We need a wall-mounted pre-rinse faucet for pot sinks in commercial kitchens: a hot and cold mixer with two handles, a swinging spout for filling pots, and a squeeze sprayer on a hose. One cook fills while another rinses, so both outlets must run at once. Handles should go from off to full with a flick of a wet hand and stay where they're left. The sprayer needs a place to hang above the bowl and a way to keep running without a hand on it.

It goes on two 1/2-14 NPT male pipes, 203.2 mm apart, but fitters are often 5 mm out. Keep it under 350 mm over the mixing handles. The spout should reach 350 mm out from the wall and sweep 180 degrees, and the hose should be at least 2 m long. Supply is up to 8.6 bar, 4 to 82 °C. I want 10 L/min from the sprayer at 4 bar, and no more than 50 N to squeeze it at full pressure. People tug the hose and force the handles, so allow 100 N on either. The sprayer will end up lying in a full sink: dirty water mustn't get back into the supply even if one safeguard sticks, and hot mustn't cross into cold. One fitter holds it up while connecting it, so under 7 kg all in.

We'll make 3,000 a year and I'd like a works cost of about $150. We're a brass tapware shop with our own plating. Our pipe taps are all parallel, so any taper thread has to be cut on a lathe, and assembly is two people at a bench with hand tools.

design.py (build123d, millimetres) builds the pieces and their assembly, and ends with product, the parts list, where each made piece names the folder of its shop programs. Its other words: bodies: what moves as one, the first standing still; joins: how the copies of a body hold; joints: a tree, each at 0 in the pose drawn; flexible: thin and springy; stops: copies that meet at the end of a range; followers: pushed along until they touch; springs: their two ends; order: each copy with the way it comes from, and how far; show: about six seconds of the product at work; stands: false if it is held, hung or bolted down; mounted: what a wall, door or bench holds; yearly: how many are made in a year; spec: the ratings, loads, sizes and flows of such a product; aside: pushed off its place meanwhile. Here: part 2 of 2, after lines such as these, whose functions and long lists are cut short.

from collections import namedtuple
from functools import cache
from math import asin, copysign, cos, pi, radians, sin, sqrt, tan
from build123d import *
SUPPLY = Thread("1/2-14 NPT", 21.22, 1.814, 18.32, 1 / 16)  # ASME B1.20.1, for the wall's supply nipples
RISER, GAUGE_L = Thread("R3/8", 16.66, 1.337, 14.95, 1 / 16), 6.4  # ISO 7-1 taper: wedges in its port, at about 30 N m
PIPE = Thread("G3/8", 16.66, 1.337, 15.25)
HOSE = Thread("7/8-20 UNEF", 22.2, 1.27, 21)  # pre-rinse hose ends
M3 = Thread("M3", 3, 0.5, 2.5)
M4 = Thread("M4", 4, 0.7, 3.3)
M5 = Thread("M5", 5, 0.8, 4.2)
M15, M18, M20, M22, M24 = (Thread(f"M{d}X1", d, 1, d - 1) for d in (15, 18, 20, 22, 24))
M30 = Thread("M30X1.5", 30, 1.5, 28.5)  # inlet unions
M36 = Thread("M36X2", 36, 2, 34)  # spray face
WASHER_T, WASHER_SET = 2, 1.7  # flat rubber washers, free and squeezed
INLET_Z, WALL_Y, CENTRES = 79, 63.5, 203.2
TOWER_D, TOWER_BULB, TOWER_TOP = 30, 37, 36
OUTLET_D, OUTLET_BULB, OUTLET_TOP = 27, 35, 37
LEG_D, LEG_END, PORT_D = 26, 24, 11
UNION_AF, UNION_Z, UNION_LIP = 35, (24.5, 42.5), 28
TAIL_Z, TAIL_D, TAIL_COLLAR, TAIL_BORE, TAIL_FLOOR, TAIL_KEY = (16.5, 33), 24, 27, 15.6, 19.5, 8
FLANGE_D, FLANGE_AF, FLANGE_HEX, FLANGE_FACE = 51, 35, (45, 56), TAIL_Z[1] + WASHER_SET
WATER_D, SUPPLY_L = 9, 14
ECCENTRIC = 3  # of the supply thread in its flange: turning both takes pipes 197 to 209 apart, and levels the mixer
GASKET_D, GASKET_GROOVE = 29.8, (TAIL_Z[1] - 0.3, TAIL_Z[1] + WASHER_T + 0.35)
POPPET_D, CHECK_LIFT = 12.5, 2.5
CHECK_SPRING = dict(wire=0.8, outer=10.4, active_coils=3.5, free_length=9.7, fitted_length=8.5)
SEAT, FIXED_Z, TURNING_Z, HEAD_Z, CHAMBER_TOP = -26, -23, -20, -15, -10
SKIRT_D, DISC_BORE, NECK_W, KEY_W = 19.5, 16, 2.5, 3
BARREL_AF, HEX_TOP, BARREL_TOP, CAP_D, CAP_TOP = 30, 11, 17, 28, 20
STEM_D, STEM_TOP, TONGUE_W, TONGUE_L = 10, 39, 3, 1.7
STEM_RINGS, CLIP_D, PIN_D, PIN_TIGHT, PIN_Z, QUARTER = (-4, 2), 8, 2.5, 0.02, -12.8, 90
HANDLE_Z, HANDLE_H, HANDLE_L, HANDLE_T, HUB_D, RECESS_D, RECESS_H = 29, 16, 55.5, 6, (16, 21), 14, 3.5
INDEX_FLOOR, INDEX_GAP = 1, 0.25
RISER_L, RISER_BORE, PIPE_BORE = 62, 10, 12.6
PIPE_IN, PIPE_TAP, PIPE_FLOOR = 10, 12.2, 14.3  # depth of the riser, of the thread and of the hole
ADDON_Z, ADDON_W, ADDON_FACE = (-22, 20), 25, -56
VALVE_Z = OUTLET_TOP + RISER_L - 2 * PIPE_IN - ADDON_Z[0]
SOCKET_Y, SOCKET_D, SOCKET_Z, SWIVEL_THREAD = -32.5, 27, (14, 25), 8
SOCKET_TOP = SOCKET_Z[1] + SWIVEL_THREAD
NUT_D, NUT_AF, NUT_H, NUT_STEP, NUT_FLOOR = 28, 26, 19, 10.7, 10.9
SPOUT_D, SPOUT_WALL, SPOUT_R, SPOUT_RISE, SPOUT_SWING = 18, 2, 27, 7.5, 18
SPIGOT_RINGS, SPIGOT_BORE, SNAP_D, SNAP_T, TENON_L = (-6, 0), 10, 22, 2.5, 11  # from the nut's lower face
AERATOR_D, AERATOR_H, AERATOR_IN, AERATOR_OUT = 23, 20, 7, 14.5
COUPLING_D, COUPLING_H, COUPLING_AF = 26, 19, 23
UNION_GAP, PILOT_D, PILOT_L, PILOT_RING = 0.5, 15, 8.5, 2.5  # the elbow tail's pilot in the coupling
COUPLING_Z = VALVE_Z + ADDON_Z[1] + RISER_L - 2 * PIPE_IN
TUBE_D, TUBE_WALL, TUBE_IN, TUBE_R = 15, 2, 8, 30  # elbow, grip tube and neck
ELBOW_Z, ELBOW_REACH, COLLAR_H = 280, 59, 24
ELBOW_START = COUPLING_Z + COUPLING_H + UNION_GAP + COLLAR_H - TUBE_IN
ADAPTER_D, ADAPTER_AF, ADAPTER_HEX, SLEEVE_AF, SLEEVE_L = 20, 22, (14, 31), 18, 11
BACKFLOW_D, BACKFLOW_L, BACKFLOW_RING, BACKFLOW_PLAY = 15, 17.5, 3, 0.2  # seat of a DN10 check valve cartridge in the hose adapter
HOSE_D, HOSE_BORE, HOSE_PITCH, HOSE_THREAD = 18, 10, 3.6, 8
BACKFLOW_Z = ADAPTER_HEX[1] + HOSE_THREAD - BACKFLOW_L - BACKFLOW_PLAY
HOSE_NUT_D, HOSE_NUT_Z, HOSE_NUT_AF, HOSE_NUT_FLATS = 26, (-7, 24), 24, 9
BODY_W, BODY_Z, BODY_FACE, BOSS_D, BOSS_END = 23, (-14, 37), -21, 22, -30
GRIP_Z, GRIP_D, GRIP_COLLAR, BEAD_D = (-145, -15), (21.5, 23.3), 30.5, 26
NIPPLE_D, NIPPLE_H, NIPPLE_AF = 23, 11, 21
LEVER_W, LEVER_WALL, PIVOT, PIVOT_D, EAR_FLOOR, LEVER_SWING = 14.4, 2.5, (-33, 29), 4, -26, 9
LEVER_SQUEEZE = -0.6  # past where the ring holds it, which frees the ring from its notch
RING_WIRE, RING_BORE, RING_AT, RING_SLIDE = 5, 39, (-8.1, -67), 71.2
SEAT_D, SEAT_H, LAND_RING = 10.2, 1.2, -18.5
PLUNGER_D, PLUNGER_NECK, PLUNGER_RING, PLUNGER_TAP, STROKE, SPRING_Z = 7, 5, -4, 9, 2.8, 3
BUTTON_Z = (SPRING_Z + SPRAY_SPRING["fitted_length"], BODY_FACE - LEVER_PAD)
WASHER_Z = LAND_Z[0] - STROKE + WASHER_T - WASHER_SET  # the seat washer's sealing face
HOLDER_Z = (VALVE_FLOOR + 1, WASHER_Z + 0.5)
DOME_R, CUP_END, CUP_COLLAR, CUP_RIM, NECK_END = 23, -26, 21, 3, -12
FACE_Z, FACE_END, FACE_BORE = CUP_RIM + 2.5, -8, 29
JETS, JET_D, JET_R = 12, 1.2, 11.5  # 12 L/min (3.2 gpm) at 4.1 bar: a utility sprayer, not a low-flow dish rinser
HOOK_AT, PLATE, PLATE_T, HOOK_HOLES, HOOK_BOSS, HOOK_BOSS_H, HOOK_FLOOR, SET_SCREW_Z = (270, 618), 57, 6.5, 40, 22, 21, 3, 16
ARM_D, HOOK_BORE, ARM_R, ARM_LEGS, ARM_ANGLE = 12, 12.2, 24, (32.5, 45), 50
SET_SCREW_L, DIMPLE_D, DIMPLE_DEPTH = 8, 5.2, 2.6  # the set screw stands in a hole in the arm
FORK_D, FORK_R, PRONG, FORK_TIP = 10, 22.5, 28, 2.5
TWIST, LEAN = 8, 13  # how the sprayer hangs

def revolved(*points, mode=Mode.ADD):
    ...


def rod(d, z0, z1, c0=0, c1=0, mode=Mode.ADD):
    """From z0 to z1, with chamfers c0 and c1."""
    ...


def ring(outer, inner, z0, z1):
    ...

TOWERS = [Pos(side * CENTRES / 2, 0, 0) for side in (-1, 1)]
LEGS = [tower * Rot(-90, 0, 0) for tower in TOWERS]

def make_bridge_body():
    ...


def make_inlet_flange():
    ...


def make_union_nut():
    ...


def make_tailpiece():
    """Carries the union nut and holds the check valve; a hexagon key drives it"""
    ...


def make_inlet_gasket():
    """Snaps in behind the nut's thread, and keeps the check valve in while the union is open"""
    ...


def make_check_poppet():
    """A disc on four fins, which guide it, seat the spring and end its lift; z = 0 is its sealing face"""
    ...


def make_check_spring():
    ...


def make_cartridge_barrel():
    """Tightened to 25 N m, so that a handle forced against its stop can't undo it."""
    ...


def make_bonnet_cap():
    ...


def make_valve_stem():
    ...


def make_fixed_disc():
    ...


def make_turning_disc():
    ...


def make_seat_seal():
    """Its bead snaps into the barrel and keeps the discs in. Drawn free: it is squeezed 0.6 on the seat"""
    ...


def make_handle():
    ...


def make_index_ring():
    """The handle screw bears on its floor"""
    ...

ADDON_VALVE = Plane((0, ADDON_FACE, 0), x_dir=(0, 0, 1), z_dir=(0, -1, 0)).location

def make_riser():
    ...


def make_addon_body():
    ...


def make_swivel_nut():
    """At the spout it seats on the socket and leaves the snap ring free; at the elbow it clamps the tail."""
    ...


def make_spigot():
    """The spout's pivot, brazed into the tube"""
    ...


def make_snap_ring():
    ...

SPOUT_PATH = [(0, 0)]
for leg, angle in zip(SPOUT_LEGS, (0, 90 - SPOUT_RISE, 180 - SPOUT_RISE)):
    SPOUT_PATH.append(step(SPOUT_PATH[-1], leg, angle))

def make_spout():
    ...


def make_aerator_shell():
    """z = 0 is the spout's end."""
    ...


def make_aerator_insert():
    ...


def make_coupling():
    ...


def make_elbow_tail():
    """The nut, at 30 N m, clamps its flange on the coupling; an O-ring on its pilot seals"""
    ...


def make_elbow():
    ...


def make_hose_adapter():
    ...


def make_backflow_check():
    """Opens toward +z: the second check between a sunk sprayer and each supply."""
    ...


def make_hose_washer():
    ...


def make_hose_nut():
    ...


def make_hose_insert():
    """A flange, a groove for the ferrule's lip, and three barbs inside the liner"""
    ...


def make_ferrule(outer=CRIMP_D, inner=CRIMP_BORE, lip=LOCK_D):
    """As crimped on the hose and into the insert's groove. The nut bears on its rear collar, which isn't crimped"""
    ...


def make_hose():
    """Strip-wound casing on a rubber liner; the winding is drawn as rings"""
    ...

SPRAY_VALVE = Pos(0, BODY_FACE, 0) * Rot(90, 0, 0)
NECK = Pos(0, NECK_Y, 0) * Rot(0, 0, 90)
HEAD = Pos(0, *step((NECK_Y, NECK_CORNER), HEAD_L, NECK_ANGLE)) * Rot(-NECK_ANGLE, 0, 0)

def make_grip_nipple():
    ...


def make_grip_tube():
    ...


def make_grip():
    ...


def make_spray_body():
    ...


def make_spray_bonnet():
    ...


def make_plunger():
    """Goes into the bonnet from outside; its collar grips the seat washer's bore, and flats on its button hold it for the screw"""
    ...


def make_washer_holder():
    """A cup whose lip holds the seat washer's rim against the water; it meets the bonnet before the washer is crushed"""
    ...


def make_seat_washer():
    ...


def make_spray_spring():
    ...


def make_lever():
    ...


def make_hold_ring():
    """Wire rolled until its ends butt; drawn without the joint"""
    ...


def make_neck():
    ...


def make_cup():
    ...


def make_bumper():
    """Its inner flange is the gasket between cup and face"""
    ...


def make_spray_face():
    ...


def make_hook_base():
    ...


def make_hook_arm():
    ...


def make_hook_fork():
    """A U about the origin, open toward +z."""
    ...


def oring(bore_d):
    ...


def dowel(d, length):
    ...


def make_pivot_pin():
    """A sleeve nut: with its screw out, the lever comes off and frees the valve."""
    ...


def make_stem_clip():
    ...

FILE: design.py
def pan_screw(thread, length, head_d, head_h):
    with BuildPart() as piece:
        rod(head_d, 0, head_h)
        fillet(piece.edges().sort_by(Axis.Z)[-1], 0.55 * head_h)
        rod(thread.d, 0, -length, 0, 0.65 * thread.pitch)
        with Locations((0, 0, head_h)), PolarLocations(0, 2, angular_range=180):
            Box(1.1 * thread.d, thread.d / 4, thread.d, mode=Mode.SUBTRACT)
    return piece.part


def make_holder_screw():
    with BuildPart() as piece:
        revolved((0, 0), (6.72, 0), (M3.d, -1.86), (M3.d, -10), (0, -10))
        with BuildSketch():
            RegularPolygon(1, 6, major_radius=False)
        extrude(amount=-1.2, mode=Mode.SUBTRACT)
    return piece.part


def make_set_screw():
    with BuildPart() as piece:
        rod(M5.d, 0, -SET_SCREW_L, 0, 0.6)
        with BuildSketch():
            RegularPolygon(1.25, 6, major_radius=False)
        extrude(amount=-3, mode=Mode.SUBTRACT)
    return piece.part


# ---- Where things stand

def at(place, x=0, y=0, z=0):
    return tuple((place * Pos(x, y, z)).position)


def way(place, x=0, y=0, z=1):
    return tuple(Vector(at(place, x, y, z)) - place.position)


def up(z):
    return Pos(0, 0, z)


MIXER = up(INLET_Z)
INLETS = [MIXER * leg for leg in LEGS]
ADDON = MIXER * up(VALVE_Z)
VALVES = [MIXER * TOWERS[0] * up(TOWER_TOP) * Rot(0, 0, 180), MIXER * TOWERS[1] * up(TOWER_TOP), ADDON * ADDON_VALVE]
HANDS = (1, -1, 1)  # hot, cold and add-on open this way round; the cold one's fixed disc is turned over
BARRELS = [valve * Rot(0, 0, hand * QUARTER / 2) for valve, hand in zip(VALVES, HANDS)]
RECESSES = [valve * up(HANDLE_Z + HANDLE_H - RECESS_H) for valve in VALVES]
SWIVEL = ADDON * Pos(0, SOCKET_Y, SOCKET_Z[1]) * Rot(0, 0, 180 + SPOUT_SWING)
AERATOR = SWIVEL * Pos(SPOUT_PATH[-1][0], 0, NUT_H + SPOUT_PATH[-1][1]) * Rot(0, 180 - SPOUT_RISE, 0)
UNION = MIXER * up(COUPLING_Z + COUPLING_H + UNION_GAP)
ADAPTER = MIXER * Pos(ELBOW_REACH, 0, ELBOW_Z) * Rot(0, 90, 0)
HOOK = MIXER * Pos(HOOK_AT[0], WALL_Y, HOOK_AT[1]) * Rot(90, 0, 0)
ARM = HOOK * up(HOOK_FLOOR) * Rot(0, 0, 90)
FORK = ARM * up(ARM_LEGS[0]) * Rot(0, ARM_ANGLE, 0) * up(ARM_LEGS[1] + FORK_D / 2 + FORK_R) * Rot(0, 0, -90)
DOME = at(FORK, 0, sqrt((DOME_R + FORK_D / 2) ** 2 - FORK_R ** 2), 0)
SPRAYER = Pos(DOME) * Rot(0, 0, -TWIST) * Rot(LEAN, 0, 0) * Pos(-HEAD.position)
SQUEEZE, ROSE = SPRAYER * SPRAY_VALVE, SPRAYER * HEAD
LEVER_AXIS = SPRAYER * Pos(0, *PIVOT) * Rot(0, -90, 0)
HOSE_ENDS = [ADAPTER * up(ADAPTER_HEX[1] + HOSE_THREAD) * Rot(0, 0, 70), SPRAYER * up(GRIP_Z[0] - NIPPLE_H - HOSE_THREAD) * Rot(180, 0, 0)]
HOSE_CREST = (HOOK_AT[0], WALL_Y - PLATE_T - HOSE_D / 2 - 1, HOOK_AT[1] + (HOOK_BOSS + HOSE_D) / 2 + 0.2)

if __name__ == "__main__":
    def copies(piece, places, local=Location()):
        return [place * local * piece for place in places]

    assembly = Compound(children=[
        MIXER * make_bridge_body(),  # Bridge body-1
        *copies(make_inlet_flange(), INLETS),  # Inlet flange
        *copies(make_union_nut(), INLETS),  # Union nut
        *copies(make_tailpiece(), INLETS),  # Tailpiece
        *copies(make_inlet_gasket(), INLETS, up(TAIL_Z[1] - 0.15)),  # Inlet gasket
        *copies(make_check_poppet(), INLETS, up(TAIL_Z[1])),  # Check poppet
        *copies(make_check_spring(), INLETS, up(TAIL_FLOOR)),  # Check spring
        *copies(make_cartridge_barrel(), BARRELS),  # Cartridge barrel
        *copies(oring(M22.d), VALVES, up(-NECK_W / 2)),  # Barrel O-ring
        *copies(make_bonnet_cap(), VALVES),  # Bonnet cap
        *copies(make_valve_stem(), VALVES),  # Valve stem
        *copies(oring(7.5), [valve * up(z) for valve in VALVES for z in STEM_RINGS]),  # Stem O-ring
        *copies(ring(DISC_BORE - 1, STEM_D + 0.2, 0, 0.5), VALVES, up(CHAMBER_TOP - 0.5)),  # Thrust washer
        *copies(dowel(PIN_D, 20), VALVES, Pos(-10, 0, PIN_Z) * Rot(0, 90, 0)),  # Stop pin
        *copies(make_stem_clip(), VALVES, up(BARREL_TOP + 0.25)),  # Stem clip
        *copies(make_turning_disc(), VALVES),  # Turning disc
        *copies(make_fixed_disc(), [place * up((FIXED_Z + TURNING_Z) / 2) * Rot(0, 90 - 90 * hand, 0) for place, hand in zip(BARRELS, HANDS)]),  # Fixed disc
        *copies(make_seat_seal(), VALVES),  # Seat seal
        *copies(make_handle(), VALVES, up(HANDLE_Z)),  # Handle
        RECESSES[0] * make_index_ring(),  # Hot index-1
        RECESSES[1] * make_index_ring(),  # Cold index-1
        *copies(pan_screw(M4, 10, 8, 3.1), [RECESSES[0] * up(INDEX_FLOOR), RECESSES[1] * up(INDEX_FLOOR), RECESSES[2]]),  # Handle screw
        *copies(make_riser(), [MIXER * up(OUTLET_TOP), ADDON * up(ADDON_Z[1])], up(-PIPE_IN)),  # Riser
        ADDON * make_addon_body(),  # Add-on body-1
        *copies(make_swivel_nut(), [SWIVEL, UNION]),  # Swivel nut
        SWIVEL * make_spigot(),  # Spigot-1
        *copies(oring(15.5), [SWIVEL * up(z) for z in SPIGOT_RINGS]),  # Spigot O-ring
        SWIVEL * up(SWIVEL_THREAD) * make_snap_ring(),  # Snap ring-1
        SWIVEL * up(NUT_H) * make_spout(),  # Spout-1
        AERATOR * make_aerator_shell(),  # Aerator shell-1
        AERATOR * make_aerator_insert(),  # Aerator insert-1
        AERATOR * up(-0.15) * ring(M18.core - 0.2, 12.5, 0, WASHER_T),  # Aerator washer-1
        MIXER * up(COUPLING_Z) * Rot(0, 0, 30) * make_coupling(),  # Coupling-1
        UNION * make_elbow_tail(),  # Elbow tail-1
        UNION * up(PILOT_RING) * oring(12.5),  # Union O-ring-1
        MIXER * up(ELBOW_START) * make_elbow(),  # Elbow-1
        ADAPTER * make_hose_adapter(),  # Hose adapter-1
        ADAPTER * up(BACKFLOW_Z) * make_backflow_check(),  # Backflow check-1
        ADAPTER * up(BACKFLOW_Z + BACKFLOW_RING) * oring(12.5),  # Backflow O-ring-1
        *copies(make_hose_washer(), HOSE_ENDS, up(-0.15)),  # Hose washer
        *copies(make_hose_nut(), HOSE_ENDS),  # Hose nut
        *copies(make_hose_insert(), HOSE_ENDS),  # Hose insert
        *copies(make_ferrule(), HOSE_ENDS),  # Ferrule
        Location() * make_hose(),  # Hose-1
        SPRAYER * up(GRIP_Z[0]) * make_grip_nipple(),  # Grip nipple-1
        SPRAYER * make_grip_tube(),  # Grip tube-1
        SPRAYER * make_grip(),  # Grip-1
        SPRAYER * make_spray_body(),  # Spray body-1
        SQUEEZE * make_spray_bonnet(),  # Spray bonnet-1
        SQUEEZE * up(-NECK_W / 2) * oring(16),  # Bonnet O-ring-1
        SQUEEZE * up(LAND_RING) * oring(12.5),  # Land O-ring-1
        SQUEEZE * make_plunger(),  # Plunger-1

        SQUEEZE * up(PLUNGER_RING) * oring(4.5),  # Plunger O-ring-1
        SQUEEZE * up(WASHER_Z - WASHER_T) * make_seat_washer(),  # Seat washer-1
        SQUEEZE * up(SPRING_Z) * make_spray_spring(),  # Spray spring-1
        SQUEEZE * make_washer_holder(),  # Washer holder-1
        SQUEEZE * up(HOLDER_Z[0]) * Rot(180, 0, 0) * make_holder_screw(),  # Holder screw-1
        SPRAYER * make_lever(),  # Lever-1
        LEVER_AXIS * Rot(180, 0, 0) * up(BODY_W / 2) * make_pivot_pin(),  # Pivot pin-1
        LEVER_AXIS * up(BODY_W / 2) * pan_screw(M3, 6, 5.6, 2.4),  # Pivot screw-1
        SPRAYER * Pos(0, *RING_AT) * make_hold_ring(),  # Hold-open ring-1
        SPRAYER * NECK * make_neck(),  # Neck-1
        ROSE * make_cup(),  # Cup-1
        ROSE * make_bumper(),  # Bumper-1
        ROSE * make_spray_face(),  # Spray face-1
        HOOK * make_hook_base(),  # Hook base-1
        ARM * make_hook_arm(),  # Hook arm-1
        FORK * make_hook_fork(),  # Hook fork-1
        HOOK * Pos(0, -HOOK_BOSS / 2, SET_SCREW_Z) * Rot(90, 0, 0) * make_set_screw(),  # Set screw-1
    ])


def made(name, material, finish, *threads, **more):
    """threads: (male, thread, from, to), along z or between two points."""
    point = lambda p: p if isinstance(p, tuple) else (0, 0, p)
    return {name: {"folder": name.lower().replace(" ", "_").replace("-", "_"), "material": material, "finish": finish, **more,
                   "threads": [{"male": m, "d": t.d, "pitch": t.pitch, "from": point(a), "to": point(b)} for m, t, a, b in threads]}}


def inside(thread, place, z0, z1):
    return False, thread, at(place, z=z0), at(place, z=z1)


def outside(thread, place, z0, z1):
    return True, thread, at(place, z=z0), at(place, z=z1)


def put(copy, place=MIXER, z=1, travel=40, x=0, y=0):
    return {"put": copy.split(", "), "from": way(place, x, y, z), "travel": travel}


def group(name, first, *steps):
    return {"group": name, "steps": [{"put": [first]}, *steps]}


def cartridge(n):
    valve = VALVES[n - 1]
    return group(f"cartridge {n}", f"Valve stem-{n}", put(f"Thrust washer-{n}", valve, 1, 55), put(f"Stem O-ring-{2 * n - 1}", valve, 1, 50), put(f"Stem O-ring-{2 * n}", valve, 1, 50),
                 put(f"Cartridge barrel-{n}", valve, 1, 70), put(f"Stop pin-{n}", valve, 0, 25, x=1), put(f"Stem clip-{n}", valve, 0, 20, x=-1), put(f"Bonnet cap-{n}", valve),
                 *[put(f"{name}-{n}", valve, -1) for name in ("Turning disc", "Fixed disc", "Seat seal", "Barrel O-ring")])


def valve_steps(n, *index):
    return [cartridge(n), *[put(copy, VALVES[n - 1]) for copy in (f"@cartridge {n}", f"Handle-{n}", *index, f"Handle screw-{n}")]]


def inlet_steps(n):
    return [group(f"union {n}", f"Union nut-{n}", put(f"Tailpiece-{n}", INLETS[0])), put(f"@union {n}", INLETS[0]),
            *[put(f"{name}-{n}", INLETS[0]) for name in ("Check spring", "Check poppet", "Inlet gasket", "Inlet flange")]]


def hinge(name, place, span, z=1, **more):
    return {"name": name, "type": "hinge", "on": "frame", "moves": name, "at": at(place), "axis": way(place, z=z), "range": span, **more}


def slide(name, place, span, z=1, **more):
    return {**hinge(name, place, span, z, **more), "type": "slide"}


def flow(inlet, outlet, opened, valve, shut):
    return {"of": "water", "bar": RATED_BAR, "in": inlet, "out": outlet, "open": opened, "shut": {**opened, valve: shut}}


RATED_BAR, HOT_OPEN = 8.6, {"hot": QUARTER, "hot check": CHECK_LIFT}
BAR, CAST, DRAWN, EPDM, STAINLESS = "brass CW617N", "brass CC754S", "brass C260", "rubber EPDM", "stainless steel 304"  # the shop's nearest grades: for potable water order lead-free C69300 (bar, forgings) and C87850 (castings)
ACETAL, MILD, GREEN = "acetal (POM)", "mild steel S235", "#0d6b47"
RUBBER = {"material": EPDM, "finish": "black rubber"}
STEEL = {"material": STAINLESS, "finish": "stainless steel"}
VALVE_NAMES, CHECK_NAMES = ("hot", "cold", "add-on"), ("hot check", "cold check")
SEALED = [("Tailpiece-1", "Bridge body-1"), ("Tailpiece-2", "Bridge body-1"), ("Riser-1", "Bridge body-1"), ("Riser-1", "Add-on body-1"), ("Riser-2", "Add-on body-1"),
          ("Riser-2", "Coupling-1"), ("Elbow-1", "Elbow tail-1"), ("Elbow-1", "Hose adapter-1"), ("Grip tube-1", "Grip nipple-1"), ("Grip tube-1", "Spray body-1"),
          ("Neck-1", "Cup-1")]
SUPPLY_AT = [at(inlet, z=WALL_Y - SUPPLY_L) for inlet in INLETS]
SPOUT_OUT, SPRAY_OUT = at(AERATOR, z=AERATOR_IN), at(ROSE, JET_R / 2, JET_R / 2, FACE_Z - 4)

product = {
    "name": "Wall-mount pre-rinse faucet with swing spout and hose sprayer",
    "yearly": 3000,
    "pieces": {
        **made("Bridge body", CAST, "chrome", (False, PIPE, OUTLET_TOP, OUTLET_TOP - PIPE_TAP), *[inside(M24, tower * up(TOWER_TOP), -NECK_W, CHAMBER_TOP - 1) for tower in TOWERS], *[inside(M20, leg, LEG_END, TAIL_Z[0] - 1.5) for leg in LEGS]),
        **made("Inlet flange", BAR, "chrome", (True, M30, FLANGE_FACE, FLANGE_HEX[0] - 2.5), inside(SUPPLY, Pos(0, -ECCENTRIC, 0), WALL_Y, WALL_Y - SUPPLY_L)),
        **made("Union nut", BAR, "chrome", (False, M30, UNION_Z[1], GASKET_GROOVE[1])),
        **made("Tailpiece", BAR, "brass", (True, M20, TAIL_Z[0], LEG_END - 1.5)),
        **made("Inlet gasket", EPDM, "black rubber"),
        **made("Check poppet", ACETAL, "white plastic"),
        **made("Check spring", STAINLESS, "stainless steel"),
        **made("Cartridge barrel", BAR, "chrome", (True, M24, CHAMBER_TOP, -NECK_W), (True, M22, BARREL_TOP, HEX_TOP + 1.5)),
        **made("Bonnet cap", BAR, "chrome", (False, M22, HEX_TOP, BARREL_TOP + 0.2)),
        **made("Valve stem", BAR, "chrome", (False, M4, STEM_TOP, STEM_TOP - 9)),
        **made("Seat seal", EPDM, "black rubber"),
        **made("Handle", "zinc", "chrome"),
        **made("Hot index", ACETAL, "#c0281e plastic", folder="index_ring"),
        **made("Cold index", ACETAL, "#2a3a9a plastic", folder="index_ring"),
        **made("Riser", BAR, "chrome", (True, RISER, 0, PIPE_IN), (True, RISER, RISER_L, RISER_L - PIPE_IN)),
        **made("Add-on body", CAST, "chrome", (False, PIPE, ADDON_Z[0], ADDON_Z[0] + PIPE_TAP), (False, PIPE, ADDON_Z[1], ADDON_Z[1] - PIPE_TAP), inside(M24, ADDON_VALVE, -NECK_W, CHAMBER_TOP - 1), outside(M24, Pos(0, SOCKET_Y, 0), SOCKET_TOP, SOCKET_Z[1] + 1.5)),
        **made("Swivel nut", BAR, "chrome", (False, M24, 0, NUT_FLOOR - 1.5)),
        **made("Spigot", BAR, "brass"),
        **made("Snap ring", ACETAL, "white plastic"),
        **made("Spout", DRAWN, "chrome", outside(M18, (SWIVEL * up(NUT_H)).inverse() * AERATOR, 0, -AERATOR_IN)),
        **made("Aerator shell", BAR, "chrome", (False, M18, -AERATOR_IN, 1.5)),
        **made("Coupling", BAR, "chrome", (False, PIPE, 0, PIPE_TAP), (True, M24, COUPLING_H + SWIVEL_THREAD, COUPLING_H + 1.5)),
        **made("Elbow tail", BAR, "chrome", (False, M15, COLLAR_H, COLLAR_H - TUBE_IN + 1.5)),
        **made("Elbow", DRAWN, "chrome", (True, M15, 0, TUBE_IN), outside(M15, (MIXER * up(ELBOW_START)).inverse() * ADAPTER, TUBE_IN, 0)),
        **made("Hose adapter", BAR, "chrome", (False, M15, 0, TUBE_IN - 1.5), (True, HOSE, ADAPTER_HEX[1] + HOSE_THREAD, ADAPTER_HEX[1] + 2)),
        **made("Hose washer", EPDM, "black rubber"),
        **made("Hose nut", BAR, "chrome", (False, HOSE, HOSE_NUT_Z[0], 2)),
        **made("Hose insert", BAR, "brass"),
        **made("Ferrule", BAR, "brass", set=True),
        **made("Grip nipple", BAR, "chrome", (False, M15, 0, -TUBE_IN - 1.5), (True, HOSE, -NIPPLE_H - HOSE_THREAD, -NIPPLE_H - 2)),
        **made("Grip tube", BAR, "brass", (True, M15, GRIP_Z[0] - TUBE_IN, GRIP_Z[0]), (True, M15, BOSS_END + TUBE_IN, BOSS_END)),
        **made("Grip", "PP", f"{GREEN} plastic"),
        **made("Spray body", CAST, "chrome", (False, M15, BOSS_END, BOSS_END + TUBE_IN + 1.5), inside(M18, SPRAY_VALVE, -NECK_W, -9)),
        **made("Spray bonnet", BAR, "chrome", (True, M18, -8, -NECK_W)),
        **made("Plunger", BAR, "chrome", (False, M3, WASHER_Z - WASHER_T, WASHER_Z - WASHER_T + PLUNGER_TAP)),
        **made("Seat washer", EPDM, "black rubber"),
        **made("Spray spring", STAINLESS, "stainless steel"),
        **made("Washer holder", BAR, "brass"),
        **made("Lever", "PA6-GF30", f"{GREEN} plastic"),
        **made("Hold-open ring", STAINLESS, "stainless steel"),
        **made("Neck", DRAWN, "chrome", outside(M15, NECK.inverse() * HEAD, NECK_END, CUP_END)),
        **made("Cup", BAR, "chrome", (False, M15, CUP_END, NECK_END - 1.5), (False, M36, CUP_RIM, FACE_END + 3)),
        **made("Bumper", EPDM, f"{GREEN} rubber"),
        **made("Spray face", ACETAL, "black plastic", (True, M36, FACE_END, FACE_Z - 3)),
        **made("Hook base", "zinc", "chrome"),
        **made("Hook arm", MILD, "black paint"),
        **made("Hook fork", MILD, "black paint"),
        "Hose": {"bought": "pre-rinse hose DN10, stainless strip-wound on braided EPDM, 27.6 bar", "material": EPDM, "finish": "stainless steel", "grams": 700, "flexible": True},
        "Fixed disc": {"bought": "ceramic valve disc 16 mm, fixed", "material": "alumina ceramic", "finish": "white ceramic", "grams": 2},
        "Turning disc": {"bought": "ceramic valve disc 16 mm, turning", "material": "alumina ceramic", "finish": "white ceramic", "grams": 3},
        "Aerator insert": {"bought": "aerator insert 16.7 mm, 6.8 L/min", "material": ACETAL, "finish": "grey plastic", "grams": 2},
        "Backflow check": {"bought": "spring check valve cartridge DN10, 15 x 17.5, Kv 1.5, 10 bar, 90 C", "material": ACETAL, "finish": "white plastic", "grams": 2},
        "Aerator washer": {"bought": "aerator washer 16.8 x 12.5 x 2", **RUBBER},
        "Thrust washer": {"bought": "PTFE washer 15 x 10.2 x 0.5", "material": "PTFE", "finish": "white plastic"},
        "Barrel O-ring": {"bought": "ORING 22x1.5", **RUBBER},
        "Stem O-ring": {"bought": "ORING 7.5x1.5", **RUBBER},
        "Spigot O-ring": {"bought": "ORING 15.5x1.5", **RUBBER},
        "Bonnet O-ring": {"bought": "ORING 16x1.5", **RUBBER},
        "Land O-ring": {"bought": "ORING 12.5x1.5", **RUBBER},
        "Union O-ring": {"bought": "ORING 12.5x1.5", **RUBBER},
        "Backflow O-ring": {"bought": "ORING 12.5x1.5", **RUBBER},
        "Plunger O-ring": {"bought": "ORING 4.5x1.5", **RUBBER},
        "Stop pin": {"bought": "ISO2338 2.5x20", **STEEL},
        "Pivot pin": {"bought": "slotted sleeve nut M3, 4 x 23", **STEEL, "threads": [{"male": False, "d": M3.d, "pitch": M3.pitch, "from": (0, 0, -BODY_W), "to": (0, 0, 8 - BODY_W)}]},
        "Pivot screw": {"bought": "ISO7045 M3x6", **STEEL},  # with a locking patch
        "Holder screw": {"bought": "ISO10642 M3x10", **STEEL},  # with a locking patch
        "Stem clip": {"bought": "DIN6799 8", **STEEL},
        "Handle screw": {"bought": "ISO7045 M4x10", **STEEL},  # with a locking patch
        "Set screw": {"bought": "ISO4026 M5x8", **STEEL},
    },
    "bodies": {
        "frame": ["Bridge body-1"],
        **{name: [f"{piece}-{n}" for piece in ("Valve stem", "Stop pin", "Stem clip", "Turning disc", "Handle", "Handle screw")] + [f"Stem O-ring-{2 * n - 1}", f"Stem O-ring-{2 * n}", *index]
           for n, name, index in zip((1, 2, 3), VALVE_NAMES, (["Hot index-1"], ["Cold index-1"], []))},
        **{name: [f"Check poppet-{n}"] for n, name in enumerate(CHECK_NAMES, 1)},
        "spout": ["Spout-1", "Spigot-1", "Spigot O-ring-1", "Spigot O-ring-2", "Snap ring-1", "Aerator shell-1", "Aerator insert-1", "Aerator washer-1"],
        "lever": ["Lever-1"],
        "plunger": ["Plunger-1", "Plunger O-ring-1", "Seat washer-1", "Washer holder-1", "Holder screw-1"],
        "ring": ["Hold-open ring-1"],
    },
    "joins": [
        *[[f"Stop pin-{n}", f"Valve stem-{n}", "press"] for n in (1, 2, 3)],
        *[[f"Stem clip-{n}", f"Valve stem-{n}", "snap"] for n in (1, 2, 3)],
        ["Spigot-1", "Spout-1", "solder"], ["Neck-1", "Spray body-1", "solder"],  # silver brazed by torch, before plating
        *[[*pair, "glue"] for pair in SEALED],  # tightened on a taper, shoulder or floor, with anaerobic sealant in the thread
        ["Snap ring-1", "Spigot-1", "snap"],
        *[[f"{piece}-{n}", "Hose-1", "crimp"] for piece in ("Ferrule", "Hose insert") for n in (1, 2)],
        *[[f"Ferrule-{n}", f"Hose insert-{n}", "crimp"] for n in (1, 2)],
        ["Hook fork-1", "Hook arm-1", "weld"],  # TIG fillet
        ["Cup-1", "Hook fork-1", "rests"],
    ],
    "joints": [
        *[hinge(name, valve, [0, QUARTER], hand, holds_by=[f"Stem O-ring-{2 * n}", f"Cartridge barrel-{n}"]) for n, name, valve, hand in zip((1, 2, 3), VALVE_NAMES, VALVES, HANDS)],
        *[slide(name, inlet, [0, CHECK_LIFT], -1, holds_by="load") for name, inlet in zip(CHECK_NAMES, INLETS)],
        hinge("spout", SWIVEL, [-64, 208], holds_by=["Spigot O-ring-1", "Add-on body-1"]),  # from riser to riser; once mounted, the wall leaves about -33 to 177
        slide("ring", SPRAYER, [0, RING_SLIDE], -1, holds_by=["Hold-open ring-1", "Lever-1"], slack=True, after={"lever": LEVER_SQUEEZE}),  # a loose ring, held only in the lever's notch
        hinge("lever", LEVER_AXIS, [LEVER_SQUEEZE, LEVER_SWING], after={"ring": RING_SLIDE}),
        slide("plunger", SQUEEZE, [-1, STROKE]),
    ],
    "stops": [
        *[{"joint": name, "at": end, "between": [f"Stop pin-{n}", f"Cartridge barrel-{n}"]} for n, name in enumerate(VALVE_NAMES, 1) for end in (0, QUARTER)],
        *[{"joint": name, "at": end, "between": [f"Check poppet-{n}", f"{piece}-{n}"]} for n, name in enumerate(CHECK_NAMES, 1) for end, piece in ((0, "Inlet gasket"), (CHECK_LIFT, "Tailpiece"))],
        {"joint": "lever", "at": LEVER_SQUEEZE, "between": ["Lever-1", "Grip-1"]},
        {"joint": "lever", "at": LEVER_SWING, "between": ["Lever-1", "Spray body-1"]},
        {"joint": "ring", "at": RING_SLIDE, "between": ["Hold-open ring-1", "Grip-1"]},  # it hangs on the bead, but can slip over it onto the hose
        {"joint": "plunger", "at": STROKE, "between": ["Seat washer-1", "Spray bonnet-1"]},
    ],
    "followers": [{"joint": "plunger", "between": ["Plunger-1", "Lever-1"], "toward": 1}],
    "springs": [
        *[{"copy": f"Check spring-{n}", "from": ["frame", at(inlet, z=TAIL_FLOOR)], "to": [name, at(inlet, z=TAIL_FLOOR + CHECK_SPRING["fitted_length"])]} for n, name, inlet in zip((1, 2), CHECK_NAMES, INLETS)],
        {"copy": "Spray spring-1", "from": ["frame", at(SQUEEZE, z=SPRING_Z)], "to": ["plunger", at(SQUEEZE, z=BUTTON_Z[0])]},
    ],
    "order": [
        {"put": ["Bridge body-1"]}, *inlet_steps(1), *inlet_steps(2), *valve_steps(1, "Hot index-1"), *valve_steps(2, "Cold index-1"),
        put("Riser-1"), put("Add-on body-1"), *valve_steps(3), put("Riser-2"), put("Coupling-1"),
        group("spout", "Spout-1", put("Spigot-1", z=-1), put("Swivel nut-1", z=-1), {**put("Snap ring-1", SWIVEL, 0, 25, x=-1), "aside": {"Swivel nut-1": [0, 0, NUT_FLOOR]}},
              put("Spigot O-ring-2", z=-1), put("Spigot O-ring-1", z=-1),
              group("aerator", "Aerator shell-1", put("Aerator insert-1", AERATOR, -1), put("Aerator washer-1", AERATOR, -1)), put("@aerator", AERATOR)),
        put("@spout", travel=130),
        group("elbow", "Elbow tail-1", put("Union O-ring-1", z=-1), put("Swivel nut-2"), put("Elbow-1"), put("Hose adapter-1", ADAPTER)), put("@elbow"),
        group("backflow check", "Backflow check-1", put("Backflow O-ring-1", ADAPTER, -1)), put("@backflow check", ADAPTER),
        group("hose", "Hose-1", *[put(f"{piece}-{n}", HOSE_ENDS[n - 1], -1, 35) for n in (1, 2) for piece in ("Hose nut", "Ferrule", "Hose insert", "Hose washer")]),
        put("@hose", ADAPTER, 1, 12),
        group("sprayer", "Spray body-1", put("Neck-1", SPRAYER),
              group("squeeze valve", "Plunger-1", put("Spray spring-1", SQUEEZE, -1, 45), put("Plunger O-ring-1", SQUEEZE, -1), put("Spray bonnet-1", SQUEEZE, -1, 50),
                    put("Bonnet O-ring-1", SQUEEZE, -1), put("Land O-ring-1", SQUEEZE, -1),
                    group("seat", "Washer holder-1", put("Seat washer-1", SQUEEZE)), put("@seat", SQUEEZE, -1), put("Holder screw-1", SQUEEZE, -1)),
              put("@squeeze valve", SQUEEZE), put("Grip tube-1", SPRAYER, -1), put("Grip-1", SPRAYER, -1, 140), put("Grip nipple-1", SPRAYER, -1),
              put("Cup-1", ROSE), put("Bumper-1", ROSE), put("Spray face-1", ROSE),
              {"put": ["Hold-open ring-1"], "path": [way(SPRAYER, 0, 0, -62), way(SPRAYER, 0, -RING_AT[0], 0), way(SPRAYER, 0, 0, -40)]},
              {**put("Lever-1", SQUEEZE), "aside": {"Hold-open ring-1": way(SPRAYER, 0, 0, -62)}},  # the ring goes back up once the lever is pinned and squeezed
              put("Pivot pin-1", LEVER_AXIS, -1), put("Pivot screw-1", LEVER_AXIS)),
        put("@sprayer", SPRAYER, 1, 12),
        group("hook", "Hook arm-1", put("Hook fork-1", FORK), put("Hook base-1", HOOK, -1), put("Set screw-1", z=-1)),
        put("@hook", FORK, -1, 120),  # on site the hook is screwed to the wall and the sprayer is hung in it
    ],
    "show": [
        {"move": {"hot": QUARTER, "cold": QUARTER, "hot check": CHECK_LIFT, "cold check": CHECK_LIFT}, "seconds": 1.2},
        {"move": {"lever": LEVER_SQUEEZE}, "seconds": 0.2},
        {"move": {"ring": RING_SLIDE}, "seconds": 0.6},
        {"move": {"lever": LEVER_SWING}, "seconds": 0.4},
        {"move": {"spout": 90}, "seconds": 1.4},
        {"move": {"add-on": QUARTER}, "seconds": 0.8},
        {"move": {"lever": LEVER_SQUEEZE}, "seconds": 0.4},
        {"move": {"ring": 0, "add-on": 0, "spout": 0}, "seconds": 1.2},
        {"move": {"lever": 0}, "seconds": 0.2},
    ],

    "spec": {
        "grams": 5500,
        "celsius": [4, 82],
        "mates": [["Inlet flange-1", "1/2 NPT"], ["Inlet flange-2", "1/2 NPT"]],
        "loads": [{"in": f"{name}-1", "bar": RATED_BAR} for name in ("Bridge body", "Add-on body", "Spray body")],
        "work": [{"drive": "lever", "by": "hand", "out": "plunger", "travel": STROKE, "newtons": round(RATED_BAR / 10 * pi / 4 * SEAT_D ** 2)}],
        "flows": [
            *[flow(supply, SPRAY_OUT, {name: QUARTER, f"{name} check": CHECK_LIFT}, name, 0) for supply, name in zip(SUPPLY_AT, VALVE_NAMES)],
            flow(SUPPLY_AT[0], SPOUT_OUT, {**HOT_OPEN, "add-on": QUARTER}, "add-on", 0),
            flow(SUPPLY_AT[0], SPRAY_OUT, {**HOT_OPEN, "ring": RING_SLIDE}, "lever", LEVER_SWING),
        ],
    },
    "stands": False,
    "mounted": ["Inlet flange-1", "Inlet flange-2", "Hook base-1"],
}
